**Background**

Fire and rescue services and regional grid operators need a portable six-rotor electric drone, a hexarotor, to look into incidents and inspect towers. One person carries it from a van and flies it within minutes. They buy by public tender, which scores spare parts and repair apart from the purchase price. Expected volume is 200 aircraft a year.

**Goals**

- Carry 7 kg, with total thrust at least 1.5 times the loaded weight.
- Hover for 80 minutes without payload on one charge, drawing 450 W.
- Weigh 7.3 kg ready to fly, without payload.
- Pack without tools into a 750 mm circle, 620 mm high.
- Hold position and heading beside steel towers, where a compass can't be trusted.
- Let a workshop replace a broken arm without replacing the body.
- Cost the buyer no more than EUR 12,000 with one battery.

**Constraints**

- Motor-to-motor span is 1,200 mm, the class for which crews hold permits.
- One removable battery of 22.2 V nominal, to suit existing chargers.
- Existing payloads bolt up with four M4 screws, 142 mm apart across and 181 mm along the aircraft. They need 250 mm of height above the ground, and plug into a keyed 12 mm round socket with battery voltage at 5 A.
- It stands on ground that slopes 15 degrees in any direction.
- It survives a landing at three times its loaded weight, shared evenly by the landing gear.
- It works outdoors in rain, from -20 to 60 °C.

The designer's answer:

**What 80 minutes and 7 kg ask for**

450 W for 80 minutes is 600 Wh, so I take a six-cell pack of 22.2 V and 27 Ah, which weighs 2.25 kg. My mass estimate in kg is shell and hatch 0.4, frame and spars 0.7, arms 0.5, pods 1.6, rotors 1.17, legs 0.3, box and masts 0.7, battery 2.25, avionics 0.3 and wiring 0.4: 8.3 in all, against 7.3. With payload it is 15.3 kg, or 150 N, so each rotor hovers at 25 N.

Ideal hover power for 81 N over six discs of 0.266 m² is about 370 W. At 57% overall efficiency that becomes 650 W, or 55 minutes. The rating of 7.3 kg, 450 W and 80 minutes stays as the target, and I don't reach it. A second pack gives 10.6 kg, 930 W and 77 minutes: still short, and much heavier. Even at 7.3 kg it would draw 650 x (7.3 / 8.3)^1.5 = 536 W and hover for 67 minutes. So I have to ask the buyer: will 55 minutes at 650 W and 8.3 kg do?

**Main choices**

| Question | Taken | Rejected, and why |
|---|---|---|
| Propeller | 23 inch | 24 inch is 610 mm, and neighbouring rotors stand 600 apart |
| Blades | folding | a rigid propeller across the folded arm needs an 870 mm circle; along the arm it would strike the floor |
| Arms | fold down | swung flat from the same hinges, they need 115 degrees to enter 750 mm; the tube then passes 21 mm from the next joint's centre, where 30.5 is needed |
| Load path | metal frame in a plastic cover | a carbon shell that bears the arms is lighter, but dearer, and a torn arm root damages the whole body |

Dropping frame and spars entirely would leave 7.6 kg and about 63 minutes. The carbon shell alone therefore doesn't rescue the endurance, and I keep the frame for price and repair.

**Where the arm can fold**

The hinge pin lies 424.5 mm above the floor. Folded 85 degrees, the pod must clear the floor, which needs a hinge radius of at least 210 mm; the 750 mm circle allows about 285. I choose 239. The pod then hangs 29 mm off the floor, and the folded aircraft fits a circle of about 670 mm.

The pin sits 10.5 mm below the arm's axis, so thrust presses the joint's faces together. A threaded collar closes the joint by hand. It leaves its M35 x 1.5 thread after about four turns and slides back along the tube. A 4 mm coiled pin grips the tongue and keeps the arm folded.

**From rotor to frame**

Full thrust is estimated at 46 N a rotor at 4,800 rpm. It bends the joint with 46 N x 361 mm = 16.6 N m. The arm tube, 28 by 26 mm, sees about 29 MPa at the collar's shoulder, so stiffness matters more than strength.

Each spar tube stands in a seat and a slit socket, whose middles lie 42.75 mm apart. The seat carries 46 x 494 / 42.75 = 532 N. One index screw and one clamp screw free a broken spar. The frame should yield at about 450 N on a rotor, an estimate still to be tested.

The nylon cover moves with damp and heat, so its stubs slide on the spars. A 5 mm gap at each stub's end, filled by a sponge ring, takes the movement.

**Motors**

Each rotor is driven directly by an outrunner of 320 rpm per volt, rated 0.8 N m and 1.25 at peak. Full thrust needs 1.06 N m. Loaded hover needs 1.06 x 25/46 = 0.58, so full thrust is for bursts and hover is continuous. Two 8 x 16 x 5 bearings carry an 8 mm shaft. Three rotors turn each way to cancel torque.

**Legs, box and payload**

The payload's 142 by 181 mm pattern sets the box: 12 mm corner bars and 1.5 mm side panels make it 157 wide. The pack slides in from the rear, so the payload stays on. The box ends 298 mm above the ground.

A 3-fold landing puts 225 N on each leg. With a 143 mm lever, the 20 by 18 mm tube sees about 120 MPa in bending. The pads bear out to 201 mm fore and aft and the track is 486 mm. Even with all mass at arm height, 435 mm, it tips only at 24 degrees.

**Materials and processes at 200 a year**

| Pieces | Material | Process, and what it asks |
|---|---|---|
| Shell | PA6 | rotational moulding as a closed body; openings routed afterwards |
| Hatch | PC sheet, 1.5 mm | thermoforming; slots let the nylon move |
| Centre frame | 7075-T6 | milling from plate; cutter radii in inside corners |
| Root fittings, knuckles, leg plugs | 7075-T6 | turning, then milling |
| Collars, stator carriers, bells | 6061-T6 | turning; carriers then drilled, bells milled |
| Pods | 6061-T6 | milling; they also cool the controllers |
| Hubs; hub plates | 7075-T6 | milling; laser cutting |
| Blades, pod covers | PA6-GF30 | injection moulding |
| Hinge bushes; antenna bases and radomes | PA6; ASA | injection moulding, with draft |
| Masts, mast clamps, cradle | PA12 | powder printing, no tools |
| Box panels, avionics tray | phenolic laminate | routing flat sheet |
| Leg tees | A356 | investment casting, cored, then bored |
| Skid pads; spar bushes | EPDM; silicone | compression moulding |
| Rotor shafts, pivot bushes | stainless steel 303 | turning |
| Corner bars, floor beams | 6061-T6 | sawn stock, drilled |
| Lamp lenses | PC | injection moulding |
| Grommets, thermal pads; battery pad | silicone; foam | die cutting |
| Distribution board | FR4, heavy copper | etching, soldering, coating |

The price aim decides the bought carbon tubes, the plastic cover and the flat box panels.

**Bought parts**

Frameless motors, controllers, bearings, carbon tubes, battery, flight controller, radios, satellite receiver, antennas, fuses and connectors are bought. Two satellite antennas, 406 mm apart on masts, give heading without a compass.

**Leads that fold with the arm**

Two 3.4 mm power leads and one 2.4 mm signal lead run through each arm. At the hinge they share an 8 mm sleeve and bend over nylon ramps of 8 mm radius. Loose coils in the tube give the extra length. Silicone bushes grip the leads at both ends, so that folding doesn't pull on plugs or solder.

Each controller is limited to 35 A, so the motors take at most 210 A through the board. The pack's protection board lets all of that pass, far too much for one arm's leads. So each arm has its own 40 A blade fuse on the distribution board, which carries the controller's 35 A in bursts and some 12 A in loaded hover. At 80 A it opens within 5 s, in which the leads' 2.1 mm² of copper warms by some 50 K. Two separate 5 V converters feed the flight controller. There are no hoses.

**Assembly and repair**

1. Fix the radios and the satellite receiver in the shell and lower the frame through its mouth.
2. Push in the spars with their root fittings; index and clamp them.
3. Bolt legs and box under the frame, then fit board, rear panel, tray and flight controller.
4. Build tubes, hinges and collars; fit the finished pods, leads first.
5. Add masts, plugs and hatch, then propellers and battery.

For a broken spar, open the hatch, unplug the arm's leads, pull out their bush and undo two screws. A side spar also holds an antenna's lead, which comes out first. A blown fuse is pulled from its holder under the avionics tray, which four screws free.

**Check against the brief**

- Span 1,200 mm: met.
- Payload 7 kg with 1.5 times thrust: to be tested. 276 N / 150 N gives 1.8; I estimate 1.7 on a nearly empty pack.
- 80 minutes at 450 W: missed, about 55 minutes at 650 W.
- 7.3 kg: missed, about 8.3 kg.
- Packed size: met, about 670 mm circle and 548 mm high, without tools. Flying within minutes is still to be timed, with six collars to close, and the catches that they still lack.
- Position and heading beside steel: to be tested.
- Arm replaced without the body: met; spar with root fitting, tube with knuckle, and pod each come off as a unit.
- 22.2 V, one removable battery: met.
- Payload fixing and 250 mm of height: met, with M4 threads 142 by 181 mm apart and 298 mm.
- Payload socket: keyed and 12 mm, but 5 A isn't shown. Its fuse and contacts are themselves rated 5 A, which leaves nothing for heat. It needs the next larger fuse, and the contacts' warming at 60 °C, with all that this fuse lets pass, has to be worked out.
- 15 degree slope: met, 24 degrees at the worst direction.
- 3-fold landing: to be tested, above all the bonded leg joints.
- Rain and -20 to 60 °C: to be tested.
- EUR 12,000: not costed. Bought tubes, plastic cover and flat panels serve it. Parts, tooling and labour must be priced before release, and so must the spares and repairs that the tender scores apart.

Two more points stay open. With 7 kg it draws about 650 x (15.3 / 8.3)^1.5 = 1,630 W, which empties the pack in some 22 minutes, and the buyer has yet to say whether that is enough. Neighbouring propellers pass only 17 mm apart: I still have to work out how far the arms sway towards each other, and shorten the blades if they could touch.

One risk I don't accept, and here the design misses what safe flight needs. A collar has no catch, and only friction keeps it from unscrewing. An arm could then fold in flight, so each collar needs a catch that locks it when closed and opens by hand, for a few grams an arm. The catch has to hold at whatever angle the collar comes tight, clear the collar's 24 mm slide along the tube and stay shut under the rotors' vibration. Its form and its spring are still to be worked out, and then tried on a shaking arm.

The model below still lacks the catches, and no aircraft is released to fly without them. Series production also waits for the buyer's answer on endurance, power and weight.

design.py (build123d, millimetres) builds the pieces and their assembly, and ends with product, the parts list, where each made piece names the folder of its shop programs. Its other words: bodies: what moves as one, the first standing still; joins: how the copies of a body hold; joints: a tree, each at 0 in the pose drawn; stops: copies that meet at the end of a range; cables: drawn only; order: each copy with the way it comes from, and how far; show: about six seconds of the product at work; carries: the load of its use; yearly: how many are made in a year; spec: the ratings, loads, sizes and flows of such a product; drives: what moves each axis; tools: tool points with their payload; balances: it walks, flies, swims or balances; tolerances: datums, sizes and fits that matter, by piece. Part 1 of 3:

FILE: design.py
"""Hexarotor UAV: 1,200 mm wheelbase, folding arms, 23 inch folding propellers, one six-cell pack."""

import collections
import functools
import math

from build123d import *


# ---- Layout. The nose is toward -Y. Sizes named _Z count from the height of the arms.
WHEELBASE, ARM_HEIGHT = 1200, 435
ARM_ANGLES = (-60, 0, 60, 120, 180, 240)  # rotors 1 to 6; the odd ones turn clockwise, so their blades are mirrored
TUBE_D, TUBE_BORE = 28, 26
CLEAR = {2.2: 2.4, 2.5: 2.9, 3: 3.4, 4: 4.5}  # clearance holes, ISO 273
PITCH = {2.5: 0.45, 3: 0.5, 4: 0.7, 5: 0.8}
COS30 = math.cos(math.radians(30))
UP, DOWN = (Align.CENTER, Align.CENTER, Align.MIN), (Align.CENTER, Align.CENTER, Align.MAX)

# ---- Shell and hatch. Six-sided outlines are given from the centre to a flat.
CROWN_Z, CROWN_R, CROWN_RIDGE, BELLY_Z = 55.5, 320, 0.05, -32
RIM, RIM_CORNER, SHOULDER_R, CHINE_RUN, CHINE_RISE = 144, 60, 21, 44, 30
STUB_D, STUB_END, STUB_MOULDED, STUB_BLEND = 30, 213, 216, 20
FLARE_FROM, FLARE_RUN, FLARE_RISE = 190, 60, 4
SHELL_WALL, STUB_BORE, STUB_DEPTH = 1.8, 26.5, 52  # the stubs slide on the spars, which centre the shell and leave it free to grow
STUB_GAP, SPONGE_D, SPONGE_BORE, SPONGE_L = 5, 29.8, 25.4, 7  # damp and heat move a stub's end up to 1.5 each way; a sponge ring fills the gap that is left for it
HATCH, HATCH_CORNER, HATCH_T, HATCH_GAP, HATCH_SCREW_R = 120, 56, 1.5, 1, 113
MOUTH, LEDGE_SLOPE, GASKET_ROOM, GASKET_T, GASKET_W = 104, 1, 1.6, 2.4, 4
RIVET_NUT_HOLE, RIVET_NUT_HEAD, RIVET_NUT_PAD, HATCH_SLOT = 5, 0.8, 8.2, 5.4  # the hatch's slots let the nuts move 0.8 each way with the nylon
COAX_HOLE, SPAR_COAX_HOLE, COAX_D, COAX_SEAL = 6, 7, 1.8, (6.7, 4)
FLOOR_Z = BELLY_Z + SHELL_WALL
BELLY_WINDOW, BELLY_WINDOW_CORNER, SPACER_HOLE, LEG_GAP = (116, 150), 20, 11, 3  # the gaps round the legs' plugs drain the shell and vent its barometers

# ---- Centre frame. Each spar stands in a seat on the six-sided ring and is clamped in a socket that two ribs hold out from it.
# A shelf at their foot ties the sockets together and takes legs, box and board. The frame yields at 450 N on a rotor, and at 1,400 N on each leg
FRAME_Z, RING_R, RIB_T, FRAME_CORNER = (-17, 19), 60, 2, 4.5
SOCKET_R, SEAT_R, SOCKET_W, SOCKET_BORE, SOCKET_LEAD, SEAT_LIP = (102, 110), (60, 66.5), 31, 26, 0.3, 22  # the spar stops on the cone that the drill leaves
SOCKET_SLIT, SOCKET_SCREW_Z = 2, 15.7  # the screw is set at 0.5 N m, which the spar's wall bears
RIB_HOLE, LEG_RIB_HOLE, RIB_HOLE_R, RIB_DRILLED = 22, 12, 83, 8
RIB_ROOT = RING_R * math.tan(math.radians(30))
RIB_SLANT = math.atan2(RIB_ROOT - SOCKET_W / 2, SOCKET_R[0] - RING_R)
SHELF_T, SHELF_BEVEL, TIE_R, FRAME_EAR, FRAME_BEAM, FRAME_BOSS, SPACER_D = 6, 5, 95, 11, 2.5, 7, 8
SHELF_Z, SOCKET_SCREW_R, SPAR_INDEX_R = FRAME_Z[0] + SHELF_T, sum(SOCKET_R) / 2, sum(SEAT_R) / 2
SPAR_D, SPAR_RIVET_R = SOCKET_BORE - 0.04, 195  # a spar breaks before the frame yields, and two screws free it
RIVET_D, RIVET_HOLE, FLUSH_HEAD_D, FLUSH_SUNK = 3.2, 3.3, 5.6, 0.15  # a blind rivet clocks and secures each bonded joint

# ---- Folding joint
HINGE_R, PIN_D, PIN_L, PIN_Z, PIN_GRIP, FOLD = 239, 4, 16, -10.5, 0.02, 85  # the coiled pin grips the tongue with about 1 N m, which keeps the arm folded
JOINT_D, LUG_R, LUG_SLANT, LUG_BEVEL, TONGUE_W, FORK_W, FORK_SLOT = 32.92, 4.5, 15, 2.6, 8, 17, 8.2
FORK_STOP = 5.1  # the heel of the folded tongue lies flat on the slot's floor, so far from the pin
FORK_STEP_Z, RECESS_DEPTH, RECESS_Z, JOINT_CORNER, JOINT_WEB = -5.5, 5.7, -3.1, 3, 7.5
PASSAGE, PASSAGE_Z, PASSAGE_MOUTH, PASSAGE_BEYOND = (19, 12.5), 4.25, 0.8, 0.3  # a nylon bush lines it in each half
LEAD_WAY, LEAD_WAY_Z, LEAD_RAMP_R, LEAD_RAMP_L, LEAD_RAMP_CORNER = (17, 8.8), 5, 8, 5.6, 0.6  # an XT60 plug passes the bush, and the folded leads lie on its ramp
HINGE_BUSH_PLAY, HINGE_BUSH_SUNK, HINGE_BUSH_EDGE, HINGE_BUSH_DRAFT, SLEEVE_D = 0.1, 0.2, 0.3, 0.5, 8
FLANGE_D, FLANGE_X, FLANGE_BEVEL = 36, (STUB_END + STUB_GAP - HINGE_R, -17), 2.8
ROOT_SPIGOT_D, ROOT_BORE, ROOT_END, ROOT_ROOM_D, ROOT_ROOM_X = 23.8, 21.5, FLANGE_X[0] - 30, 29, -17.5
THREAD_D, THREAD_PITCH, THREAD_X, RUN_OUT = 35, 1.5, (-13.6, -7), 2.5  # M35 x 1.5
ORING_BORE, ORING_CORD, GROOVE_D, GROOVE_X, SEAL_D = 32, 1.5, 32.65, (-16, THREAD_X[0]), 35.2  # O-ring 32 x 1.5, squeezed 15%; it and the thread are greased
SHOULDER_X, KNUCKLE_RIVET_X, KNUCKLE_END, KNUCKLE_SPIGOT_D, KNUCKLE_BORE = 9, 42.5, 49, TUBE_BORE - 0.2, 24
COLLAR_D, COLLAR_X, COLLAR_BORE, COLLAR_TRAVEL = 38, (FLANGE_X[1] + 0.5, 14), 33, 24
GLAND_D, GLAND_X, COLLAR_LIP = 30.55, (10.7, 12.8), TUBE_D + 0.4  # O-ring 28 x 1.5 on the tube, squeezed 15%

# ---- Motor pod, about the rotor axis, the arm toward -X
POD_D, POD_Z, NECK_Z, NECK_BLEND = 72, (-13, 7), -7, 25
CLAMP_W, CLAMP_END, CLAMP_FACET, CLAMP_BORE, CLAMP_FLOOR = 32, -87, 9, 28.05, -61
RAMP_X, RAMP_R, KEEL_X, KEEL_R = (-58, -46), 7, (-68, -47), (20, 8)
LUG_W, LUG_Z, SLIT_W, SLIT_Z, CLAMP_SCREW_X, CLAMP_SCREW_Z = 16, -21.5, 1.5, -12.5, (-82.5, -75), -18.2
BAY_D, LEDGE_Z, DECK_Z, POD_BOSS, POD_BOSS_ROOT = 69, 2, 5, 7, 4.5
WAY, WAY_Z, WAY_END, WAY_MOUTH, WAY_MOUTH_X = (26, 10), -0.5, -30, 23, -56  # the leads' way through the neck
WAY_PITCH, WAY_LEAD_Z, WAY_BUSH_X, GROMMET_T, GROMMET_GRIP = 8, -2.5, -46, 2.5, 0.8
INDEX_X, INDEX_HOLE = -70, 3.05  # a screw in the clamp's lower facet enters the tube, and so clocks and keeps the pod
FACET_R = (CLAMP_W - CLAMP_FACET) / math.sqrt(2)
COVER_T, COVER_SCREW_R, POST_D, POST_BORE, POST_FLOOR, MOULDED_PLAY = 1.5, 30, 7.2, 5, 2, 0.2
LENS_W, LENS_TOP, LENS_BACK, LENS_FLANGE = 12, -2.5, 32, 15
ESC_D, ESC_T, FET_T, PAD_R, PAD_Y, PAD_T = 66, 1.6, 1, (18.5, 26), 12.5, 2.5
PHASE_R, PHASE_PITCH, PHASE_D, PHASE_SLOT = 23.5, 6, 2.9, (22, 9)  # the motor's plug passes this slot in deck and board
PHASE_PLUG, PHASE_PLUG_DEPTH, PHASE_PLUG_AT = (21, 8, 16), 7, (-13, -6.4)  # Amass MR60

BELL_D, BELL_Z, RING_BORE, SKIRT_BORE = 68, (10, 35), 66, 62
VENTS, VENT_W, VENT_Z, SPIGOT_Z = 18, 8, (28.5, 33.3), 25.5
BOSS_D, NOSE_D, RING_PLAY = 29, 10, 0.04
STATOR_D, STATOR_BORE, STATOR_Z, SLOTS, MAGNETS, AIR_GAP, END_TURN = 62, 36, (13, 21), 24, 28, 0.35, 2.5  # 26 kPa of shear in the air gap give the peak torque
YOKE_R, TOOTH_W, TOOTH_TIP, SLOT_MOUTH, COIL_W = 20, 2.6, 1.2, 1.8, 5
CARRIER_D, CARRIER_SEAT_D, CARRIER_PILOT_D, CARRIER_PILOT_Z, CARRIER_WAIST, MOTOR_PCD = 38, STATOR_BORE - 0.04, 23, 5, 14.5, 30
CARRIER_TOP, CARRIER_GROOVE, CARRIER_GROOVE_Z = 25, (19, 33.4), 11.5
BEARING_BORE, BEARING_D, BEARING_W, BEARING_SPLIT, BEARING_SEAT = 8, 16, 5, 10.6, 15.99  # 688
BEARING_Z = (POD_Z[1], CARRIER_TOP - BEARING_W)
SHAFT_GRIP_D, SHAFT_HEAD_D, SHAFT_HEAD_H, SHAFT_THREAD = 8.02, 10.98, 2, 9
SHIM_T = SPIGOT_Z - CARRIER_TOP  # picked at assembly for 0.02 to 0.1 of end play
BELL_UNBALANCE, PAIR_UNBALANCE, ROTOR_UNBALANCE = 1, 1, 2.4  # g mm at most; the whole rotor's is ISO 21940 grade G6.3 for 195 g at 4,800 rpm
PUTTY_D, PUTTY_T, PUTTY_R = 7, 1.5, 27  # a dab on the bell's light side; this one takes out 3 g mm

# ---- Propeller, 23 inch
HUB_W, HUB_T, HUB_BORE, PIVOT_R, HUB_SCREW_R, HUB_SCREW_SEAT = 22, 6, 11, 32, 11.5, 2.8
HUB_POST_D, HUB_POST_Y, HUB_PLATE_T, PIVOT_SINK_D, WINDOW_W, WINDOW_R = 5, 8.4, 3, 9, 11, (4, 22)
ROOT_T, ROOT_LENGTH = 4.5, 18
WASHER_T, WASHER_D, BUSH_D, BUSH_BORE, BUSH_EDGE = 0.5, 18, 6, 4.1, 0.3
PIVOT_GROOVE, PIVOT_CORD, PIVOT_ROOM, BLADE_PLAY = (10, 16.8), 2.5, 2, 0.3  # O-ring 10 x 2.5, squeezed 20%, loads the washers with about 100 N
BLADE_Z, FORK_GAP = BLADE_PLAY + WASHER_T + ROOT_T / 2, BLADE_PLAY + ROOT_T + 2 * WASHER_T
BLADE_EDGE, BLADE_CAMBER, BLADE_FOLD = 0.6, 0.03, (-123.5, 131)
BLADE_ROWS = [  # radius, leading edge, trailing edge, height of the leading edge, pitch angle, thickness
    (44, 9.5, -9.5, 0, 0, 3), (51, 13, -12.5, 0.2, 2, 3.2), (58, 15.5, -19, 0.5, 5, 3.4), (66, 16.5, -29.5, 0.7, 7, 3.6),
    (75, 16.5, -37, 0.7, 8.5, 3.8), (88, 16, -39.5, 0.5, 9.5, 3.8), (104, 16, -36, 0.1, 10.5, 3.6), (122, 15.5, -29, -0.4, 11, 3.3),
    (145, 15, -21, -1, 11, 3), (172, 14.5, -13.5, -1.6, 11, 2.6), (200, 14, -8.5, -2.1, 11, 2.3), (230, 14, -5.5, -2.4, 10.5, 2),
    (260, 13.5, -4.5, -2.6, 9.5, 1.8), (291, 13, -4, -2.8, 8.5, 1.6)]  # 46 N at 4,800 rpm, for 1.06 N m

# ---- Antenna masts, about the stub's axis
MAST_R, MAST_D, MAST_BORE, MAST_FLARE, MAST_FOOT_Z = 203, 18, 14, 8, (15, 25)
SADDLE_D, SADDLE_W, SADDLE_GAP, EAR_D, EAR_Y, EAR_H, FOOT_W, FOOT_Z = 36, 18, 0.4, 8, 19.5, 9, 24, (-18, -16)
HEAD_D, HEAD_Z, HEAD_ROUND, RADOME_WALL, DISH_T = 85, (94.5, 113), 7, 1.6, 1.5
HEAD_SCREW_R, DISH_BOSS_H, BOSS_ROOT, DISH_SPIGOT, GROUND_D, GROUND_T = 31, 4, 0.5, 12, 78, 1.2
DISH_R = HEAD_D / 2 - RADOME_WALL - 0.6

# ---- Landing gear
TRACK, LEG_LEAN, LEG_D, SKID_D, SKID_LENGTH, TUBE_WALL = 486, 20, 20, 16, 410, 1
FOOT_D, FOOT_L, FOOT_END, FOOT_ROUND, FOOT_BORE = 27, 23, 4, 4, 15
SKID_Z = FOOT_D / 2 - ARM_HEIGHT
LEG_RISE = (FRAME_Z[0] - SKID_Z) / math.cos(math.radians(LEG_LEAN))
LEG_ROOT = TRACK / 2 - LEG_RISE * math.sin(math.radians(LEG_LEAN))
TEE_WALL, TEE_LENGTH, TEE_HEIGHT, TEE_BLEND = 2.2, 50, 42, 0.8
TEE_SEAT, TEE_RIVET_Z, BOND_PLAY = 10, 20, 0.2
TEE_CORE_D = 12  # the stem is cored through to the sleeve, so that no heavy place is left where they meet
PEG_D, PEG_BORE, PEG_L, PEG_SHOULDER, PEG_RIVET = LEG_D - 2 * TUBE_WALL - BOND_PLAY, 13, 45, 11, 22  # leg plug, down the leg from the frame
WING_X, WING_W, WING_T, WING_CORNER, WEDGE_W = (87, SOCKET_R[1]), 46, 6, 4, 22
LEG_SCREWS = [(x, side * y) for x, y in ((91.5, 15), (103.5, 18.5)) for side in (-1, 1)]  # one pair inside the frame's ribs and one outside

# ---- Battery box
BOX_W, BOX_H, PANEL_T, END_SCREW_Z = 157, 105, 1.5, 7.5
BOX_L, BOX_FLOOR_T, REAR_T = 222, 1.5, 3
BAR, BAR_L, BAR_PAYLOAD_Y, BAR_SIDE_Y, BAR_BOLT_Y, BAR_THREAD = 12, 44, 19, 28, 38, 8
BEAM_L, BEAM_W, BEAM_H = 153, 8, 6  # two beams carry the pack to the lower bars, with 145 MPa at 20 g
BOX_BOTTOM = BELLY_Z - BOX_H
BOX_FLOOR_Z = BOX_BOTTOM + BAR + BEAM_H + BOX_FLOOR_T
BAR_X, BAR_Y = BOX_W / 2 - PANEL_T - BAR / 2, BOX_L / 2 - PANEL_T
BAR_Z = (BELLY_Z - BAR / 2, BOX_BOTTOM + BAR / 2)
END_SCREWS = [(side * BAR_X, z) for side in (-1, 1) for z in (BELLY_Z - END_SCREW_Z, BOX_BOTTOM + END_SCREW_Z)]
BOX_BOLTS = [(sx * BAR_X, sy * (BAR_Y - BAR_BOLT_Y)) for sx in (-1, 1) for sy in (-1, 1)]  # under them, the floor's screws hold the beams

# ---- The pack slides into its cradle through the rear panel, and one strap closes over its end
PACK, PACK_PAD_T, PACK_END, STRAP_W, STRAP_T = (78, 196, 64), 2, BAR_Y + REAR_T + 2, 20, 1.2
PACK_BAY, FOAM_W, SIDE_FOAM, ROOF_FOAM = (86, 76), 20, (6, 44), (16, 60)  # foam holds a pack that is 2 off in each size and has swollen by 8%
PACK_FRONT, PACK_WINDOW, WINDOW_SILL = PACK_END - PACK[1], (94, 75), 1.5
CRADLE_WALL, CRADLE_RAIL, CRADLE_HOOP, CRADLE_BOSS, CRADLE_BOSS_H, STRAP_LOOP = 1.6, 8, 24, 7, 10, (2.4, 22, 8)
CRADLE_X, CRADLE_Y = PACK_BAY[0] / 2 + CRADLE_WALL, (PACK_FRONT - PACK_PAD_T - CRADLE_WALL, BAR_Y - 0.5)
CRADLE_SCREWS = [(side * (CRADLE_X + 2.5), y) for side in (-1, 1) for y in (CRADLE_Y[0] + 5, CRADLE_Y[1] - 5)]
FOAM_Y = (PACK_FRONT, CRADLE_Y[1] - CRADLE_HOOP + 2)

# ---- Electrics
STACK, BOARD_D, BOARD_FLATS, BOARD_T, STANDOFF_H, PILLAR_H = 24, 112, 52, 2, 8, 15
DAMPER_D, DAMPER_WALL, DAMPER_END_D, DAMPER_H, DAMPER_THREAD = 12, 0.5, 6, 15, 4
STACK_HOLES = [(sx * STACK, sy * STACK) for sx in (-1, 1) for sy in (-1, 1)]
BOARD_Z = SHELF_Z + STANDOFF_H
TRAY, TRAY_T, TRAY_Z = 58, 1.5, BOARD_Z + BOARD_T + PILLAR_H + DAMPER_H
Connector = collections.namedtuple("Connector", "thick wide high nose key pitch pin hole")
XT60, XT30 = Connector(8.2, 15.8, 8, 7, 2.5, 7.2, 4.3, 4.5), Connector(5.2, 10.2, 6, 5, 1.5, 5, 2.5, 2.7)  # Amass
XT60_R, XT60_TURN, XT30_AT, SUPPLY_Y = 50, 30, (-37, 10), 39.5  # the arms', the payload's and the avionics' two supplies leave the board here
POWER_D, SIGNAL_D = 3.4, 2.4  # an arm's leads: 14 AWG, and two cores in a sheath
SPAR_BUSH_D, SPAR_BUSH_FLANGE, SPAR_BUSH_PLUG, SPAR_BUSH_GRIP, LEAD_GRIP = 25, 2.5, 3, 0.6, 0.4
SPAR_LEADS, SPAR_COAX = {0: (-6, 3), -1: (0, 3), 1: (6, 3)}, (0, -7)  # where signal, minus, plus and an antenna's lead pass the spar's bush
MAIN_X, MAIN_HOLE, MAIN_D, SENSOR_BORE, SENSOR_H = 11, 6, 8, 18, 9
MAIN_PLUG, MAIN_DEPTH, MAIN_PITCH, MAIN_AT, MAIN_FLANGE, MAIN_SCREW = (40, 18, 30), 14, 18, (63, -76), (60, 20, 5), 25  # QS12, in the rear panel
MAIN_SCREWS = [(MAIN_AT[0], MAIN_AT[1] + side * MAIN_SCREW) for side in (-1, 1)]
PAYLOAD_AT, PAYLOAD_D, PAYLOAD_FRONT, PAYLOAD_BACK = (-55, 17), 12, 9.5, 10  # the payload's socket in the box's floor
TAPE_T, CONTROLLER, PORT_H, PORT_PITCH, PORT_INSET = 1, (39, 54, 16), 8, 9.5, 5
GNSS, RADIO, RECEIVER, UNIT_R, RECEIVER_ANGLE = (46, 30, 10), (48, 28, 11), (30, 18, 8), 83, -30  # the radius is that of their inner edges
COAX_PLUG_D, COAX_PLUG_L, COAX_PIN_D, COAX_PIN_L = 3.5, 9, 2.4, 3  # MMCX
PLUG, PLUG_DEPTH = (7.5, 4.2, 7), 4  # JST GH
SUPPLY_PLUG, SUPPLY_SOCKET, SUPPLY_PITCH = (13.5, 4.5, 7), (16, 6.85, 8.5), 2  # Molex CLIK-Mate
FUSE, FUSE_HOLDER, FUSE_PITCH, FUSE_PIN, FUSE_HOLE = (19, 5, 12), (20, 7, 9), 14, 2, 2.2
FUSE_PLACES = [Pos(0, y) for y in (-30.5, -22.5, 22.5, 30.5)] + [Pos(x, 0) * Rot(0, 0, 90) for x in (-29.5, 29.5)]  # round the current sensor, which lies under the board
PLUG_GRIP = 0.04  # each plug is drawn so much tighter than its socket, for the grip of its contacts and latch


# ======================================================================================== shell

def crown(x, y):
    """Height of the crown: a shallow dome, lifted a little toward each arm so that the hatch's edge runs level."""
    r = math.hypot(x, y)
    return CROWN_Z - r * r / (2 * CROWN_R) * (1 - CROWN_RIDGE * min(r / HATCH, 1.2) ** 2 * math.cos(6 * math.atan2(y, x)))


def rounded_corner(a, b, r):
    """Distance from a corner of radius r between two faces that lie a and b away."""
    return math.hypot(max(a + r, 0), max(b + r, 0)) + min(max(a + r, b + r), 0) - r


def skin(x, y, z):
    """Distance from the skin round the arm on +X: a six-sided hull with crown, shoulder and chine, blended into a flared stub."""
    u, y = x - (RIM - RIM_CORNER) / COS30, abs(y)
    rim = (math.hypot(u, y) if y * COS30 < u / 2 else u * COS30 + y / 2) - RIM_CORNER
    top = rounded_corner(rim, z - crown(x, y), SHOULDER_R)
    hull = rounded_corner(top, (BELLY_Z - 1 - z) * CHINE_RUN / CHINE_RISE, CHINE_RUN)
    stub = math.hypot(y, z) - STUB_D / 2 - FLARE_RISE * min(max(FLARE_FROM - x, 0) / FLARE_RUN, 1) ** 2
    return min(hull, stub) - max(STUB_BLEND - abs(hull - stub), 0) ** 2 / (4 * STUB_BLEND)


def rib(x, lean, wall):
    """Half a section, wall inside the skin, on the upright plane that leaves the arm's axis at x under the angle lean."""
    def reach(way, step=0.01):
        near, far = 0, 2 * RIM
        while far - near > 1e-6:
            r = (near + far) / 2
            px, py, pz = x + r * way.X, r * way.Y, r * way.Z
            gap = skin(px, py, pz)
            slope = math.hypot(skin(px + step, py, pz) - gap, skin(px, py + step, pz) - gap, skin(px, py, pz + step) - gap) / step
            near, far = (r, far) if gap < -wall * slope else (near, r)
        return way * near

    across, up = Vector(math.cos(math.radians(lean)), math.sin(math.radians(lean)), 0), Vector(0, 0, 1)
    wide = reach(across).length / reach(up).length
    ways = [(across * wide * math.sin(k * math.pi / 20) - up * math.cos(k * math.pi / 20)).normalized() for k in range(21)]
    points = [Vector(x, 0, 0) + reach(way) for way in ways]
    return Wire([Edge.make_spline(points, parameters=list(range(21))), Edge.make_line(points[-1], points[0])])


def six_sided(flats):
    """An outline parallel to the hatch's edge."""
    with BuildSketch() as outline:
        RegularPolygon(flats, 6, major_radius=False)
        fillet(outline.vertices(), HATCH_CORNER + flats - HATCH)
    return outline.sketch


@functools.cache
def crown_face():
    grid = range(-140, 141, 20)
    return Face.make_surface_from_array_of_points([[(x, y, crown(x, y)) for x in grid] for y in grid], tol=0.02)


def over_crown(flats, depth):
    """All that lies inside a six-sided outline and less than depth under the crown."""
    with BuildPart() as room:
        extrude(six_sided(flats), amount=2 * CROWN_Z)
        add(Solid.extrude(crown_face().translate((0, 0, -depth)), (0, 0, 3 * CROWN_Z)), mode=Mode.INTERSECT)
    return room.part


def hatch_seat(angle, depth=0, sunk=0):
    """A place under one of the hatch's screws, square to the crown: depth counts straight down, sunk along the screw."""
    x, y = HATCH_SCREW_R * COS30, HATCH_SCREW_R / 2
    slope = math.degrees(math.atan((crown(0.99 * x, 0.99 * y) - crown(1.01 * x, 1.01 * y)) / (0.02 * HATCH_SCREW_R)))
    return Rot(0, 0, angle + 30) * Pos(HATCH_SCREW_R, 0, crown(x, y)) * Rot(0, slope, 0) * Pos(0, 0, -depth * math.cos(math.radians(slope)) - sunk)


def nut_seat(angle):
    """The top of the pad that carries a rivet nut; the hatch is screwed down on the nut's head."""
    return hatch_seat(angle, HATCH_T, RIVET_NUT_HEAD)


def under_ramp(depth):
    """All that lies under the slope by which the wall's inside climbs from the ledge to the shoulder, over a twelfth."""
    centre, r = Vector((HATCH - HATCH_CORNER) / COS30, 0), HATCH_CORNER + HATCH_GAP
    stations = [(angle, 0) for angle in range(-6, 31, 6)] + [(30, run) for run in range(6, 43, 6)]
    rails = []
    for off in (-6, 8):
        points = [centre + Vector(r + off, run).rotate(Axis.Z, angle) for angle, run in stations]
        rails.append(Edge.make_spline([Vector(p.X, p.Y, crown(p.X, p.Y) - depth + LEDGE_SLOPE * (off + 0.5)) for p in points]))
    return Solid.extrude(Face.make_surface_from_curves(*rails), (0, 0, -20))


@functools.cache
def twelfth(wall):
    """The solid hull between an arm's axis and the middle of the next side: a loft through ribs that swing from 30 to 90 degrees."""
    stations = [(k / 18, min(k / 14.4, 1)) for k in range(19)]
    with BuildPart() as hull:
        add(Solid.make_loft([rib((STUB_MOULDED - wall) * t * (3 - t) / 2, 30 + 60 * s * s * (3 - 2 * s), wall) for t, s in stations]))
        with BuildPart(mode=Mode.SUBTRACT):  # the hatch's recess
            add(over_crown(HATCH + HATCH_GAP + 3 * wall, HATCH_T + GASKET_ROOM + wall))
            if wall:
                add(under_ramp(HATCH_T + GASKET_ROOM + wall), mode=Mode.SUBTRACT)
            else:
                with Locations(nut_seat(0)):
                    Cone(RIVET_NUT_PAD / 2 + 1.2, RIVET_NUT_PAD / 2, 2, align=DOWN, mode=Mode.SUBTRACT)
        split(bisect_by=Plane.XY.offset(BELLY_Z + wall))  # the flat of the belly
    return hull.part


def all_round(sector):
    """A twelfth, mirrored and repeated for the six arms."""
    centres = [(face, face.center(CenterOf.MASS)) for face in sector.faces()]
    faces = [face for face, c in centres if abs(c.Y) > 1e-3 and abs(c.Y * COS30 - c.X / 2) > 1e-3]
    faces += [face.mirror(Plane.XZ) for face in faces]
    return Solid(Shell([face.rotate(Axis.Z, angle) for face in faces for angle in ARM_ANGLES])).clean()


def wing_plan(gap=0):
    """The foot of the right leg's plug, from above."""
    with BuildSketch() as plan:
        with Locations((sum(WING_X) / 2, 0)):
            RectangleRounded(WING_X[1] - WING_X[0] + 2 * gap, WING_W + 2 * gap, WING_CORNER + gap)
    return plan.sketch


def belly_openings():
    """The window over the box, and the ways for the legs' plugs and the box's spacers."""
    with BuildSketch() as openings:
        RectangleRounded(*BELLY_WINDOW, BELLY_WINDOW_CORNER)
        with PolarLocations(0, 2):
            add(wing_plan(LEG_GAP))
        with Locations(BOX_BOLTS):
            Circle(SPACER_HOLE / 2)
    return openings.sketch


def make_shell():
    with BuildPart() as sector:
        add(twelfth(0))
        add(all_round(twelfth(SHELL_WALL)), mode=Mode.SUBTRACT)
        extrude(six_sided(MOUTH), amount=2 * CROWN_Z, mode=Mode.SUBTRACT)
        with Locations(Plane.YZ.offset(STUB_END)):
            Cylinder(STUB_BORE / 2, 2 * STUB_DEPTH, mode=Mode.SUBTRACT)
            Cylinder(STUB_D, STUB_D, align=UP, mode=Mode.SUBTRACT)
    with BuildPart() as shell:
        add(all_round(sector.part))
        extrude(Plane.XY.offset(BELLY_Z) * belly_openings(), amount=3 * SHELL_WALL, mode=Mode.SUBTRACT)
        with Locations([nut_seat(angle) for angle in ARM_ANGLES]):
            Cylinder(RIVET_NUT_HOLE / 2, 12, mode=Mode.SUBTRACT)
        with Locations((-MAST_R, 0, 0), (MAST_R, 0, 0)):
            Cylinder(COAX_HOLE / 2, STUB_D, align=UP, mode=Mode.SUBTRACT)
    return shell.part


def hatch_slots():
    with BuildSketch() as slots:
        with PolarLocations(Plane(hatch_seat(0, sunk=HATCH_T / 2)).origin.X / COS30, 6, 30):
            SlotOverall(HATCH_SLOT, CLEAR[3])
    return slots.sketch


def make_hatch():
    with BuildPart() as hatch:
        add(over_crown(HATCH, HATCH_T))
        add(over_crown(HATCH + 1, 0), mode=Mode.SUBTRACT)
        extrude(hatch_slots(), amount=2 * CROWN_Z, mode=Mode.SUBTRACT)
    return hatch.part


def make_hatch_gasket():  # foam tape on the ledge, drawn before the hatch squeezes it by a third
    with BuildPart() as gasket:
        add(over_crown(MOUTH + 0.2 + GASKET_W, HATCH_T + GASKET_ROOM))
        add(over_crown(HATCH, HATCH_T + GASKET_ROOM - GASKET_T), mode=Mode.SUBTRACT)
        extrude(six_sided(MOUTH + 0.2), amount=2 * CROWN_Z, mode=Mode.SUBTRACT)
    return gasket.part


def round_inside_corners(sketch, radius):
    """The sketch with the radius of a cutter in each of its inside corners."""
    face = sketch.face()

    def inside(vertex):
        point = Vector(vertex)
        between = sum((edge % 0 if edge @ 0 == point else -(edge % 1) for edge in face.edges() if point in (edge @ 0, edge @ 1)), Vector())
        return between.length > 0.01 and not face.is_inside(point + 0.1 * between.normalized())

    with BuildSketch() as rounded:
        add(sketch)
        fillet([vertex for vertex in rounded.vertices() if inside(vertex)], radius)
    return rounded.sketch


def mirrored(*half):
    """An outline from its corners on the side of +Y."""
    with BuildSketch() as outline:
        Polygon(*[(x, -y) for x, y in half], *half[::-1], align=None)
    return outline.sketch


def frame_star():
    """The ring, and on each of its sides two ribs that end in a socket."""
    with BuildSketch() as star:
        RegularPolygon(RING_R, 6, major_radius=False, rotation=30)
        with PolarLocations(0, 6):
            add(mirrored((RING_R, RIB_ROOT), (SOCKET_R[0], SOCKET_W / 2), (SOCKET_R[1], SOCKET_W / 2)))
    return star.sketch


def frame_rooms():
    """The rooms between the ribs: one for the board, and one between each seat and its socket."""
    wall = RIB_T / math.cos(RIB_SLANT)
    with BuildSketch() as room:
        add(mirrored((RING_R, RIB_ROOT - wall), (SOCKET_R[0], SOCKET_W / 2 - wall)))
        Rectangle(2 * SEAT_R[1], SOCKET_W, mode=Mode.SUBTRACT)
    with BuildSketch() as rooms:
        RegularPolygon(RING_R - RIB_T, 6, major_radius=False, rotation=30)
        with PolarLocations(0, 6):
            add(room.sketch)
    return rooms.sketch


def frame_walls():
    with BuildSketch() as walls:
        add(frame_star())
        add(frame_rooms(), mode=Mode.SUBTRACT)
    return round_inside_corners(walls.sketch, FRAME_CORNER)


def frame_windows():
    """What is open inside the ties, beside the lugs and ears."""
    with BuildSketch() as windows:
        RegularPolygon(TIE_R - FRAME_BEAM / 2, 6, major_radius=False)
        Rectangle(2 * SOCKET_R[1], WING_W, mode=Mode.SUBTRACT)
        with Locations([(x, y + math.copysign(FRAME_EAR / 2, y)) for x, y in BOX_BOLTS]):
            Rectangle(2 * FRAME_EAR, 2 * FRAME_EAR, mode=Mode.SUBTRACT)
        add(frame_star(), mode=Mode.SUBTRACT)
        add(frame_rooms())
        with GridLocations(2 * SOCKET_R[1], 0, 2, 1):
            Rectangle(2 * (SOCKET_R[1] - WING_X[0]), WING_W, mode=Mode.SUBTRACT)
    return windows.sketch


def frame_shelf():
    """Ties from socket to socket, lugs for the legs, ears for the box's bolts, and two beams under the board."""
    with BuildSketch() as shelf:
        RegularPolygon(TIE_R + FRAME_BEAM / 2, 6, major_radius=False)
        RegularPolygon(SOCKET_R[1], 6, major_radius=False, rotation=30, mode=Mode.INTERSECT)
        add(frame_star())
        with PolarLocations(0, 2):  # the lugs' corners are cut to pass the shell's mouth
            add(mirrored((0, WING_W / 2), (SOCKET_R[1] - SHELF_BEVEL, WING_W / 2), (SOCKET_R[1], SOCKET_W / 2)))
        for x, y in BOX_BOLTS:
            SlotCenterPoint(Vector(x, y) + Vector(-math.copysign(COS30, x), math.copysign(0.5, y)) * FRAME_EAR / 2, (x, y), FRAME_EAR)
        add(frame_windows(), mode=Mode.SUBTRACT)
        with Locations((0, -STACK), (0, STACK)):
            Rectangle(2 * RING_R - RIB_T, FRAME_BEAM)
        with Locations(STACK_HOLES):
            Circle(FRAME_BOSS / 2)
    return round_inside_corners(shelf.sketch, FRAME_CORNER)


def leg_threads():
    return [(side * x, y) for side in (1, -1) for x, y in LEG_SCREWS]


def rib_holes():
    """A hole lightens each rib, as (diameter, place); it is smaller in those that carry a leg."""
    y = RIB_ROOT - (RIB_HOLE_R - RING_R) * math.tan(RIB_SLANT) - RIB_T / 2
    places = [Pos(RIB_HOLE_R, side * y, sum(FRAME_Z) / 2) * Rot(0, 0, side * (90 - math.degrees(RIB_SLANT))) * Rot(0, 90, 0) for side in (-1, 1)]
    return [(RIB_HOLE if angle % 180 else LEG_RIB_HOLE, Rot(0, 0, angle) * place) for angle in ARM_ANGLES for place in places]


def socket_screw_seat(angle):
    """Where the clamp screw's head lies on a socket's side."""
    return Rot(0, 0, angle) * Pos(SOCKET_SCREW_R, SOCKET_W / 2, SOCKET_SCREW_Z) * Rot(-90, 0, 0)


def make_centre_frame():
    with BuildPart() as frame:
        extrude(Plane.XY.offset(FRAME_Z[0]) * frame_walls(), amount=FRAME_Z[1] - FRAME_Z[0], dir=(0, 0, 1))
        extrude(Plane.XY.offset(FRAME_Z[0]) * frame_shelf(), amount=SHELF_T, dir=(0, 0, 1))
        for d, place in rib_holes():
            with Locations(place):
                Cylinder(d / 2, RIB_DRILLED, mode=Mode.SUBTRACT)
        with Locations([Rot(0, 0, angle) * Plane.YZ.offset(SOCKET_R[1]).location for angle in ARM_ANGLES]):
            CounterSinkHole(SOCKET_BORE / 2, SOCKET_BORE / 2 + SOCKET_LEAD, SOCKET_R[1] - SEAT_R[0], 90)
            Hole(SEAT_LIP / 2, SOCKET_R[1] - RING_R + 2 * RIB_T)
            with Locations((0, 0, SEAT_R[0] - SOCKET_R[1])):
                Cone(SEAT_LIP / 2, SOCKET_BORE / 2, (SOCKET_BORE - SEAT_LIP) / 2 / math.tan(math.radians(59)), align=DOWN, mode=Mode.SUBTRACT)
        with PolarLocations(SPAR_INDEX_R, 6):
            Cylinder(3 / 2, FRAME_Z[1], align=UP, mode=Mode.SUBTRACT)
        with Locations([socket_screw_seat(angle) for angle in ARM_ANGLES]):
            Hole(CLEAR[3] / 2, SOCKET_W / 2)
            Hole(3 / 2, SOCKET_W)
        with PolarLocations(SOCKET_SCREW_R, 6):
            Box(2 * (SOCKET_R[1] - SOCKET_R[0]), SOCKET_SLIT, FRAME_Z[1], align=UP, mode=Mode.SUBTRACT)
        with BuildSketch(Plane.XY.offset(FRAME_Z[0])):
            for d, points in ((CLEAR[4], BOX_BOLTS), (4, leg_threads()), (3, STACK_HOLES)):
                with Locations(points):
                    Circle(d / 2)
        extrude(amount=SHELF_T, mode=Mode.SUBTRACT)
    return frame.part


def make_spar_bush():  # it grips the arm's leads at the frame, so that folding doesn't pull at their plugs. A slit to each hole lets the lead in
    with BuildPart() as bush:
        Cylinder(SPAR_BUSH_D / 2, SPAR_BUSH_FLANGE, align=DOWN)
        Cylinder((SEAT_LIP + SPAR_BUSH_GRIP) / 2, SPAR_BUSH_PLUG, align=UP)
        chamfer(bush.edges().sort_by(Axis.Z)[-1], SPAR_BUSH_GRIP)
        for at, d in ((SPAR_LEADS[0], SIGNAL_D), (SPAR_LEADS[-1], POWER_D), (SPAR_LEADS[1], POWER_D), (SPAR_COAX, COAX_D)):
            with Locations(at):
                Hole((d - LEAD_GRIP) / 2)
    return bush.part


# ======================================================================================== folding joint

def half_section(points, plane=Plane.XZ):
    """The section of a turned piece: (radius, z) on XZ, or (x, radius) on XY."""
    with BuildSketch(plane) as section:
        with BuildLine():
            Polyline(*points, close=True)
        make_face()
    return section.sketch


def lug_underside(way):
    """From the end of a lug's round to its root, as (x, z). The tongue (way -1) ends in the flat heel that stops the fold."""
    slant, heel = math.radians(LUG_SLANT), math.radians(90 - FOLD)
    points = [(LUG_R * math.sin(slant), -LUG_R * math.cos(slant))]
    if way < 0:
        run = (FORK_STOP - LUG_R * math.cos(slant - heel)) / math.sin(slant - heel)
        points.append((points[0][0] - run * math.cos(slant), points[0][1] - run * math.sin(slant)))
    (x, z), tail = points[-1], -RECESS_DEPTH - 1
    points.append((tail, z - (x - tail) * math.tan(slant if way > 0 else heel)))
    return [(way * x, PIN_Z + z) for x, z in points]


def lug_relief(way):
    """What is cut from under a hinge lug that points along way * X, so that it can swing."""
    under, tip, low = lug_underside(way), way * LUG_R, -JOINT_D
    with BuildSketch(Plane.XZ) as relief:
        with BuildLine():
            RadiusArc((tip, PIN_Z), under[0], tip)
            Polyline(*under, (under[-1][0], low), (2 * tip, low), (2 * tip, PIN_Z), (tip, PIN_Z))
        make_face()
    return relief.sketch


def lug_bevel(way):
    """The corner over a lug's tip, which is cut off so that it swings under the leads' passage."""
    tip, top = way * LUG_R, PIN_Z + LUG_R
    with BuildSketch(Plane.XZ) as bevel:
        Polygon((tip, top), (tip - way * LUG_BEVEL, top), (tip, top - LUG_BEVEL), align=None)
    return bevel.sketch


def passage(more=0):
    with BuildSketch(Plane.YZ) as outline:
        with Locations((0, PASSAGE_Z)):
            RectangleRounded(PASSAGE[0] + 2 * more, PASSAGE[1] + 2 * more, JOINT_CORNER + more)
    return outline.sketch


def passage_mouth(half):
    return half.faces().filter_by(Plane.YZ).filter_by_position(Axis.X, -0.1, 0.1)[0].inner_wires()[0].edges()


def root_outside():
    spigot, flange, thread, nose = ROOT_SPIGOT_D / 2, FLANGE_D / 2, THREAD_D / 2, JOINT_D / 2
    return [(ROOT_END, spigot - 0.4), (ROOT_END + 1, spigot), (FLANGE_X[0], spigot), (FLANGE_X[0], flange - FLANGE_BEVEL), (FLANGE_X[0] + FLANGE_BEVEL, flange),
            (FLANGE_X[1], flange), (FLANGE_X[1], thread), (THREAD_X[1] - 1, thread), (THREAD_X[1], nose), (LUG_R, nose)]


def root_inside():
    bore, room = ROOT_BORE / 2, ROOT_ROOM_D / 2
    return [(ROOT_END, bore + 0.3), (ROOT_END + 0.3, bore), (ROOT_ROOM_X, bore), (ROOT_ROOM_X, room), (-JOINT_WEB, room), (-JOINT_WEB, 0), (LUG_R, 0)]


def make_root_fitting():  # the fixed half of the hinge; its spigot is bonded and riveted into the spar
    with BuildPart() as root:
        revolve(half_section(root_outside() + root_inside()[::-1], Plane.XY), Axis.X)
        add(Plane.YZ.offset(GROOVE_X[0]) * make_ring(FLANGE_D, GROOVE_D, GROOVE_X[1] - GROOVE_X[0]), mode=Mode.SUBTRACT)
        with Locations((0, 0, PIN_Z + LUG_R)):  # the joint's face, which leaves the fork standing
            Box(2 * LUG_R, FLANGE_D, FLANGE_D, align=(Align.MIN, Align.CENTER, Align.MIN), mode=Mode.SUBTRACT)
        extrude(passage(), amount=-JOINT_WEB, mode=Mode.SUBTRACT)
        chamfer(passage_mouth(root.part), PASSAGE_MOUTH)
        with BuildSketch(Plane.YZ.offset(-FORK_STOP)):
            with Locations((0, RECESS_Z - 10)):
                RectangleRounded(FORK_SLOT, 20, JOINT_CORNER)
            with Locations([(side * (FORK_W / 2 + 10), FORK_STEP_Z - 10) for side in (-1, 1)]):
                RectangleRounded(20, 20, JOINT_CORNER)  # flats for the pin's ends
        extrude(amount=FORK_STOP + LUG_R, mode=Mode.SUBTRACT)
        for cut in (lug_relief(1), lug_bevel(1)):
            extrude(cut, amount=JOINT_D / 2, both=True, mode=Mode.SUBTRACT)
        with Locations(Plane.XZ * Pos(0, PIN_Z)):
            Cylinder(PIN_D / 2, JOINT_D, mode=Mode.SUBTRACT)
        for radius, d, side in ((MAST_R, SPAR_COAX_HOLE, UP), (SPAR_RIVET_R, RIVET_HOLE, DOWN)):
            with Locations((radius - HINGE_R, 0, 0)):
                Cylinder(d / 2, STUB_D, align=side, mode=Mode.SUBTRACT)
    return root.part


def knuckle_outside():
    spigot, land = KNUCKLE_SPIGOT_D / 2, JOINT_D / 2
    return [(KNUCKLE_END, spigot - 0.4), (KNUCKLE_END - 1, spigot), (SHOULDER_X, spigot), (SHOULDER_X, land - 0.5), (SHOULDER_X - 0.5, land), (-LUG_R, land)]


def knuckle_inside():
    bore = KNUCKLE_BORE / 2
    return [(KNUCKLE_END, bore + 0.3), (KNUCKLE_END - 0.3, bore), (JOINT_WEB, bore), (JOINT_WEB, 0), (-LUG_R, 0)]


def make_knuckle():
    with BuildPart() as knuckle:
        revolve(half_section(knuckle_outside() + knuckle_inside()[::-1], Plane.XY), Axis.X)
        with Locations((0, 0, PIN_Z + LUG_R)):  # the joint's face, which leaves the tongue standing
            Box(2 * LUG_R, FLANGE_D, FLANGE_D, align=(Align.MAX, Align.CENTER, Align.MIN), mode=Mode.SUBTRACT)
        extrude(passage(), amount=JOINT_WEB + PASSAGE_BEYOND, mode=Mode.SUBTRACT)
        chamfer(passage_mouth(knuckle.part), PASSAGE_MOUTH)
        with BuildSketch(Plane.YZ.offset(-LUG_R)):
            with Locations([(side * (TONGUE_W / 2 + 10), RECESS_Z - 10) for side in (-1, 1)]):
                RectangleRounded(20, 20, JOINT_CORNER)  # room for the fork
        extrude(amount=RECESS_DEPTH + LUG_R, mode=Mode.SUBTRACT)
        for cut in (lug_relief(-1), lug_bevel(-1)):
            extrude(cut, amount=JOINT_D / 2, both=True, mode=Mode.SUBTRACT)
        with Locations(Plane.XZ * Pos(0, PIN_Z)):
            Cylinder(PIN_D / 2, JOINT_D, mode=Mode.SUBTRACT)
        with Locations((KNUCKLE_RIVET_X, 0, 0)):
            Cylinder(RIVET_HOLE / 2, TUBE_D, align=DOWN, mode=Mode.SUBTRACT)
    return knuckle.part


def make_hinge_bush():  # its flared end stops in the passage's chamfer
    seat, floor = PASSAGE_MOUTH - HINGE_BUSH_SUNK, LEAD_WAY_Z - LEAD_WAY[1] / 2
    with BuildPart() as bush:
        loft([Pos(HINGE_BUSH_SUNK, 0) * passage(seat), Pos(PASSAGE_MOUTH + HINGE_BUSH_PLAY, 0) * passage(-HINGE_BUSH_PLAY)])
        extrude(Pos(HINGE_BUSH_SUNK, 0) * passage(-HINGE_BUSH_PLAY), amount=JOINT_WEB - 2 * HINGE_BUSH_SUNK, taper=HINGE_BUSH_DRAFT)
        with BuildSketch(Plane.YZ):
            with Locations((0, LEAD_WAY_Z)):
                RectangleRounded(*LEAD_WAY, JOINT_CORNER / 2)
        extrude(amount=JOINT_WEB, taper=HINGE_BUSH_DRAFT, mode=Mode.SUBTRACT)
        chamfer(bush.faces().sort_by(Axis.X)[-1].inner_wires()[0].edges(), HINGE_BUSH_EDGE)
        with BuildPart(mode=Mode.SUBTRACT) as ramp:
            with BuildSketch(Plane.XZ):
                with Locations((0, LEAD_WAY_Z)):
                    Rectangle(LEAD_RAMP_L, LEAD_RAMP_R, align=(Align.MIN, Align.MAX))
                with Locations((LEAD_RAMP_L, floor + 0.1 - LEAD_RAMP_R)):
                    Circle(LEAD_RAMP_R, mode=Mode.SUBTRACT)
            extrude(amount=LEAD_WAY[0] / 2 - 2, both=True)
            fillet(ramp.edges().filter_by(GeomType.CIRCLE), LEAD_RAMP_CORNER)
    return bush.part


def collar_outside():
    r = COLLAR_D / 2
    return [(COLLAR_X[0], r - 0.4), (COLLAR_X[0] + 0.4, r), (COLLAR_X[1] - 1, r), (COLLAR_X[1], r - 1)]


def collar_inside():
    seal, thread, bore, lip, pilot = SEAL_D / 2, THREAD_D / 2, COLLAR_BORE / 2, COLLAR_LIP / 2, THREAD_X[1] + RUN_OUT
    return [(COLLAR_X[0], seal + 0.3), (COLLAR_X[0] + 0.8, seal), (THREAD_X[0], seal), (THREAD_X[0], thread), (THREAD_X[1], thread), (THREAD_X[1], seal), (pilot, seal),
            (pilot, bore + 0.2), (pilot + 0.6, bore), (SHOULDER_X, bore), (SHOULDER_X, lip), (COLLAR_X[1] - 0.3, lip), (COLLAR_X[1], lip + 0.3)]

def make_collar():  # a union nut: it screws on to the root fitting, and its shoulder draws the knuckle's face against the root's
    with BuildPart() as collar:
        revolve(half_section(collar_outside() + collar_inside()[::-1], Plane.XY), Axis.X)
        add(Plane.YZ.offset(GLAND_X[0]) * make_ring(GLAND_D, TUBE_D, GLAND_X[1] - GLAND_X[0]), mode=Mode.SUBTRACT)
    return collar.part


def make_tube(d, length, *holes):
    """A carbon tube along Z, with holes through one wall as (place along it, angle from X, diameter). Its supplier drills them in one jig."""
    with BuildPart() as tube:
        add(make_ring(d, d - 2 * TUBE_WALL, length))
        for z, angle, hole in holes:
            with Locations(Pos(0, 0, z) * Rot(0, 0, angle) * Rot(0, 90, 0)):
                Cylinder(hole / 2, d, align=UP, mode=Mode.SUBTRACT)
    return tube.part


def make_spar():
    with BuildPart() as spar:
        add(make_tube(SPAR_D, SPAR_LENGTH, (SPAR_INDEX_R - SEAT_R[0], 180, INDEX_HOLE), (MAST_R - SEAT_R[0], 180, SPAR_COAX_HOLE)))
        with Locations(Plane.YZ.offset(SPAR_D / 2 - FLUSH_SUNK) * Pos(0, SPAR_RIVET_R - SEAT_R[0])):
            CounterSinkHole(RIVET_HOLE / 2, FLUSH_HEAD_D / 2, 2 * TUBE_WALL, 120)
    return spar.part


# ======================================================================================== motor pod

def pod_plan():
    with BuildSketch() as plan:
        Circle(POD_D / 2)
        Rectangle(-CLAMP_END, CLAMP_W, align=(Align.MAX, Align.CENTER))
        fillet([v for v in plan.vertices() if CLAMP_END + 1 < v.X < 0 and abs(abs(v.Y) - CLAMP_W / 2) < 0.01], NECK_BLEND)
    return plan.sketch


def pod_side():
    """The clamp and neck from the side."""
    corners = [((KEEL_X[0], LUG_Z), KEEL_R[0]), ((KEEL_X[1], NECK_Z), KEEL_R[1]), ((0, NECK_Z), 0), ((0, POD_Z[1]), 0),
               ((RAMP_X[1], POD_Z[1]), RAMP_R), ((RAMP_X[0], CLAMP_W / 2), RAMP_R), ((CLAMP_END, CLAMP_W / 2), 0), ((CLAMP_END, LUG_Z), 0)]
    with BuildSketch() as side:
        Polygon(*[point for point, _ in corners], align=None)
        for point, radius in corners:
            if radius:
                fillet(side.vertices().sort_by_distance(point)[0], radius)
    return side.sketch


def pod_room():
    """The room over the speed controller, which lies on four bosses."""
    with BuildSketch() as room:
        Circle(BAY_D / 2)
        with PolarLocations(COVER_SCREW_R + POD_BOSS / 2, 4, 45):
            SlotCenterToCenter(POD_BOSS, POD_BOSS, mode=Mode.SUBTRACT)
        offset(amount=-POD_BOSS_ROOT)
        offset(amount=POD_BOSS_ROOT)
    return room.sketch


def phase_slot(more=0):
    with BuildSketch() as slot:
        with Locations((PHASE_R, 0)):
            SlotOverall(PHASE_SLOT[0] + more, PHASE_SLOT[1] + more, rotation=90)
    return slot.sketch


def index_seat():
    """Where the index screw's head lies on the clamp's lower facet."""
    return Pos(INDEX_X, 0, 0) * Rot(-135, 0, 0) * Pos(0, 0, FACET_R)


def make_pod():
    half, keel = CLAMP_W / 2, (CLAMP_W - LUG_W) / 2
    with BuildPart() as pod:
        extrude(Plane.XY.offset(LUG_Z) * pod_plan(), amount=half - LUG_Z)
        extrude(Plane.XZ * pod_side(), amount=POD_D, both=True, mode=Mode.INTERSECT)
        with BuildSketch(Plane.YZ.offset(CLAMP_END)):  # facets along the clamp, and the sides of its lug
            Polygon((half, half - CLAMP_FACET), (half, half), (half - CLAMP_FACET, half), align=None)
            Polygon((half, NECK_Z), (half - keel, NECK_Z - keel), (half - keel, LUG_Z), (half, LUG_Z), align=None)
            mirror(about=Plane.YZ)
        extrude(amount=-CLAMP_END - POD_D / 2, mode=Mode.SUBTRACT)
        with Locations((0, 0, POD_Z[0])):
            Cylinder(POD_D / 2, POD_Z[1] - POD_Z[0], align=UP)
            Cylinder(BAY_D / 2, LEDGE_Z - POD_Z[0], align=UP, mode=Mode.SUBTRACT)  # the speed controller's bay
            with Locations((POD_D / 2, 0, 0)):
                Box(10, LENS_W, LENS_TOP - POD_Z[0], align=UP, mode=Mode.SUBTRACT)
        extrude(Plane.XY.offset(LEDGE_Z) * pod_room(), amount=DECK_Z - LEDGE_Z, mode=Mode.SUBTRACT)
        with BuildSketch():  # holes through the deck
            Circle(CARRIER_PILOT_D / 2)
            with PolarLocations(MOTOR_PCD / 2, 4, 45):
                Circle(CLEAR[3] / 2)
            with PolarLocations(COVER_SCREW_R, 4, 45):
                Circle(2.5 / 2)
            add(phase_slot())
        extrude(amount=POD_Z[1], mode=Mode.SUBTRACT)
        with Locations(Plane.YZ.offset(CLAMP_END)):
            Cylinder(CLAMP_BORE / 2, CLAMP_FLOOR - CLAMP_END, align=UP, mode=Mode.SUBTRACT)
            Cylinder(WAY_MOUTH / 2, WAY_MOUTH_X - CLAMP_END, align=UP, mode=Mode.SUBTRACT)
            Cone(CLAMP_BORE / 2 + 0.5, CLAMP_BORE / 2, 0.5, align=UP, mode=Mode.SUBTRACT)
        with BuildSketch(Plane.YZ.offset(CLAMP_FLOOR)):
            with Locations((0, WAY_Z)):
                SlotOverall(*WAY)
        extrude(amount=WAY_END - CLAMP_FLOOR, mode=Mode.SUBTRACT)
        with Locations(index_seat()):
            Hole(3 / 2, 4)
        with Locations((CLAMP_END, 0, SLIT_Z)):
            Box(KEEL_X[1] - CLAMP_END, SLIT_W, half, align=(Align.MIN, Align.CENTER, Align.MAX), mode=Mode.SUBTRACT)
        with Locations([Plane.XZ * Pos(x, CLAMP_SCREW_Z) for x in CLAMP_SCREW_X]):
            Cylinder(3 / 2, LUG_W, align=UP, mode=Mode.SUBTRACT)
            Cylinder(CLEAR[3] / 2, LUG_W, align=DOWN, mode=Mode.SUBTRACT)
    return pod.part


def make_pod_cover():  # its posts press the speed controller against the pod
    top = LEDGE_Z - ESC_T - POD_Z[0]
    with BuildPart() as cover:
        with BuildSketch():
            Rectangle(POD_D / 2, LENS_W - 2 * MOULDED_PLAY, align=(Align.MIN, Align.CENTER))  # a tab under the lens clocks it
            Circle(POD_D / 2, mode=Mode.INTERSECT)
            Circle(BAY_D / 2 - MOULDED_PLAY)
        extrude(amount=COVER_T)
        with Locations((LENS_BACK - MOULDED_PLAY, 0, COVER_T)):  # a rib keeps the lens in its window
            Box(1.2, LENS_W, 2.5, align=(Align.MAX, Align.CENTER, Align.MIN))
        with PolarLocations(COVER_SCREW_R, 4, 45):
            Cone(POST_D / 2, POST_D / 2 - 0.15, top, align=UP)
            Cone(POST_BORE / 2 + 0.12, POST_BORE / 2, top - POST_FLOOR, align=UP, mode=Mode.SUBTRACT)
            Cylinder(CLEAR[2.5] / 2, top, align=UP, mode=Mode.SUBTRACT)
    return cover.part


def make_lens():
    height = LENS_TOP - POD_Z[0] - COVER_T
    with BuildPart() as lens:
        with BuildSketch():
            Circle(POD_D / 2)
            Rectangle(POD_D, LENS_W - 2 * MOULDED_PLAY, mode=Mode.INTERSECT)
            with BuildSketch(mode=Mode.ADD):  # flange behind the pod's wall
                Circle(BAY_D / 2 - MOULDED_PLAY / 2)
                Rectangle(POD_D, LENS_FLANGE, mode=Mode.INTERSECT)
            split(bisect_by=Plane.YZ.offset(LENS_BACK))
        extrude(amount=height - MOULDED_PLAY)
    return lens.part


def make_thermal_pad():  # drawn before the transistors squeeze it by a fifth
    with BuildPart() as pad:
        with BuildSketch():
            Circle(PAD_R[1])
            Circle(PAD_R[0], mode=Mode.SUBTRACT)
            split(bisect_by=Plane.XZ.offset(-PAD_Y), keep=Keep.BOTTOM)
        extrude(amount=PAD_T)
    return pad.part


def phase_leads():
    return [(PHASE_R, k * PHASE_PITCH) for k in (-1, 0, 1)]


def make_grommet(outline, holes):  # drawn before its slot and leads squeeze it; a slit to each hole lets the lead in
    with BuildPart() as grommet:
        with BuildSketch():
            add(outline)
            for at, d in holes:
                with Locations(at):
                    Circle((d - 0.3) / 2, mode=Mode.SUBTRACT)
        extrude(amount=GROMMET_T)
    return grommet.part


def make_phase_grommet():  # it keeps rain out of the deck's slot
    return make_grommet(phase_slot(GROMMET_GRIP), [(at, PHASE_D) for at in phase_leads()])


def make_cable_bush():  # it grips the arm's leads in the pod's neck, so that folding doesn't pull at their solder
    with BuildSketch() as outline:
        SlotOverall(WAY[0] + GROMMET_GRIP, WAY[1] + GROMMET_GRIP)
    return make_grommet(outline.sketch, [((side * WAY_PITCH, WAY_LEAD_Z - WAY_Z), d) for side, d in ((-1, POWER_D), (0, SIGNAL_D), (1, POWER_D))])


# ======================================================================================== outrunner

def carrier_outside():
    pilot, flange, seat, tube, deck = CARRIER_PILOT_D / 2 - 0.03, CARRIER_D / 2, CARRIER_SEAT_D / 2, CARRIER_GROOVE[0] / 2, POD_Z[1]
    return [(pilot - 0.5, CARRIER_PILOT_Z), (pilot, CARRIER_PILOT_Z + 0.5), (pilot, deck), (flange, deck), (flange, STATOR_Z[0]), (seat, STATOR_Z[0]),
            (seat, STATOR_Z[1] - 0.4), (seat - 0.4, STATOR_Z[1]), (tube, STATOR_Z[1]), (tube, CARRIER_TOP - 0.3), (tube - 0.3, CARRIER_TOP)]


def carrier_inside():
    seat, waist, low = BEARING_SEAT / 2, CARRIER_WAIST / 2, BEARING_Z[0] + BEARING_W
    return [(seat + 0.4, CARRIER_PILOT_Z), (seat, CARRIER_PILOT_Z + 0.4), (seat, low), (waist, low),
            (waist, BEARING_Z[1]), (seat, BEARING_Z[1]), (seat, CARRIER_TOP - 0.4), (seat + 0.4, CARRIER_TOP)]


def make_stator_carrier():  # a tube for the bearings and a ring for the stator, on one foot
    with BuildPart() as carrier:
        revolve(half_section(carrier_outside() + carrier_inside()[::-1]), Axis.Z)
        with Locations((0, 0, CARRIER_GROOVE_Z)):
            add(make_ring(*CARRIER_GROOVE[::-1], CARRIER_TOP), mode=Mode.SUBTRACT)
        with PolarLocations(MOTOR_PCD / 2, 4, 45):
            Cylinder(3 / 2, CARRIER_GROOVE_Z, align=UP, mode=Mode.SUBTRACT)
    return carrier.part


def bell_outside():
    rim, spigot, top = BELL_D / 2, (RING_BORE - RING_PLAY) / 2, BELL_Z[1]
    return [(spigot - 0.4, SPIGOT_Z), (spigot, SPIGOT_Z + 0.4), (spigot, VENT_Z[0]), (rim, VENT_Z[0]), (rim, top - 0.8), (rim - 0.8, top)]


def make_bell():
    with BuildPart() as bell:
        inside = [(BEARING_BORE / 2 + 0.4, BELL_Z[1]), (BEARING_BORE / 2, BELL_Z[1] - 0.4), (BEARING_BORE / 2, SPIGOT_Z),
                  (NOSE_D / 2, SPIGOT_Z), (NOSE_D / 2, VENT_Z[0]), (BOSS_D / 2, VENT_Z[0]), (BOSS_D / 2, VENT_Z[1]),
                  (SKIRT_BORE / 2, VENT_Z[1]), (SKIRT_BORE / 2, SPIGOT_Z)]
        revolve(half_section(bell_outside() + inside), Axis.Z)
        with Locations((0, 0, VENT_Z[1])):
            with PolarLocations(BELL_D / 2, VENTS):  # the posts between the vents are the cooling fan
                Box(12, VENT_W, 10, align=DOWN, mode=Mode.SUBTRACT)
        with Locations((0, -HUB_SCREW_R, BELL_Z[1]), (0, HUB_SCREW_R, BELL_Z[1])):
            Cylinder(3 / 2, 10, align=DOWN, mode=Mode.SUBTRACT)
    return bell.part


def shaft_outside():
    journal, grip, head, low, top = BEARING_BORE / 2, SHAFT_GRIP_D / 2, SHAFT_HEAD_D / 2, BEARING_Z[0], BELL_Z[1]
    return [(journal - 0.4, low), (journal, low + 0.4), (journal, SPIGOT_Z + 0.5), (grip, SPIGOT_Z + 1.5), (grip, top),
            (head, top), (head, top + SHAFT_HEAD_H - 0.5), (head - 0.5, top + SHAFT_HEAD_H)]


def make_shaft():  # its head takes the thrust and centres the hub
    with BuildPart() as shaft:
        revolve(half_section([(0, BEARING_Z[0]), *shaft_outside(), (0, BELL_Z[1] + SHAFT_HEAD_H)]), Axis.Z)
        with Locations((0, 0, BEARING_Z[0])):
            Cylinder(5 / 2, SHAFT_THREAD, align=UP, mode=Mode.SUBTRACT)
            Cylinder(4.2 / 2, SHAFT_THREAD + 3, align=UP, mode=Mode.SUBTRACT)
    return shaft.part
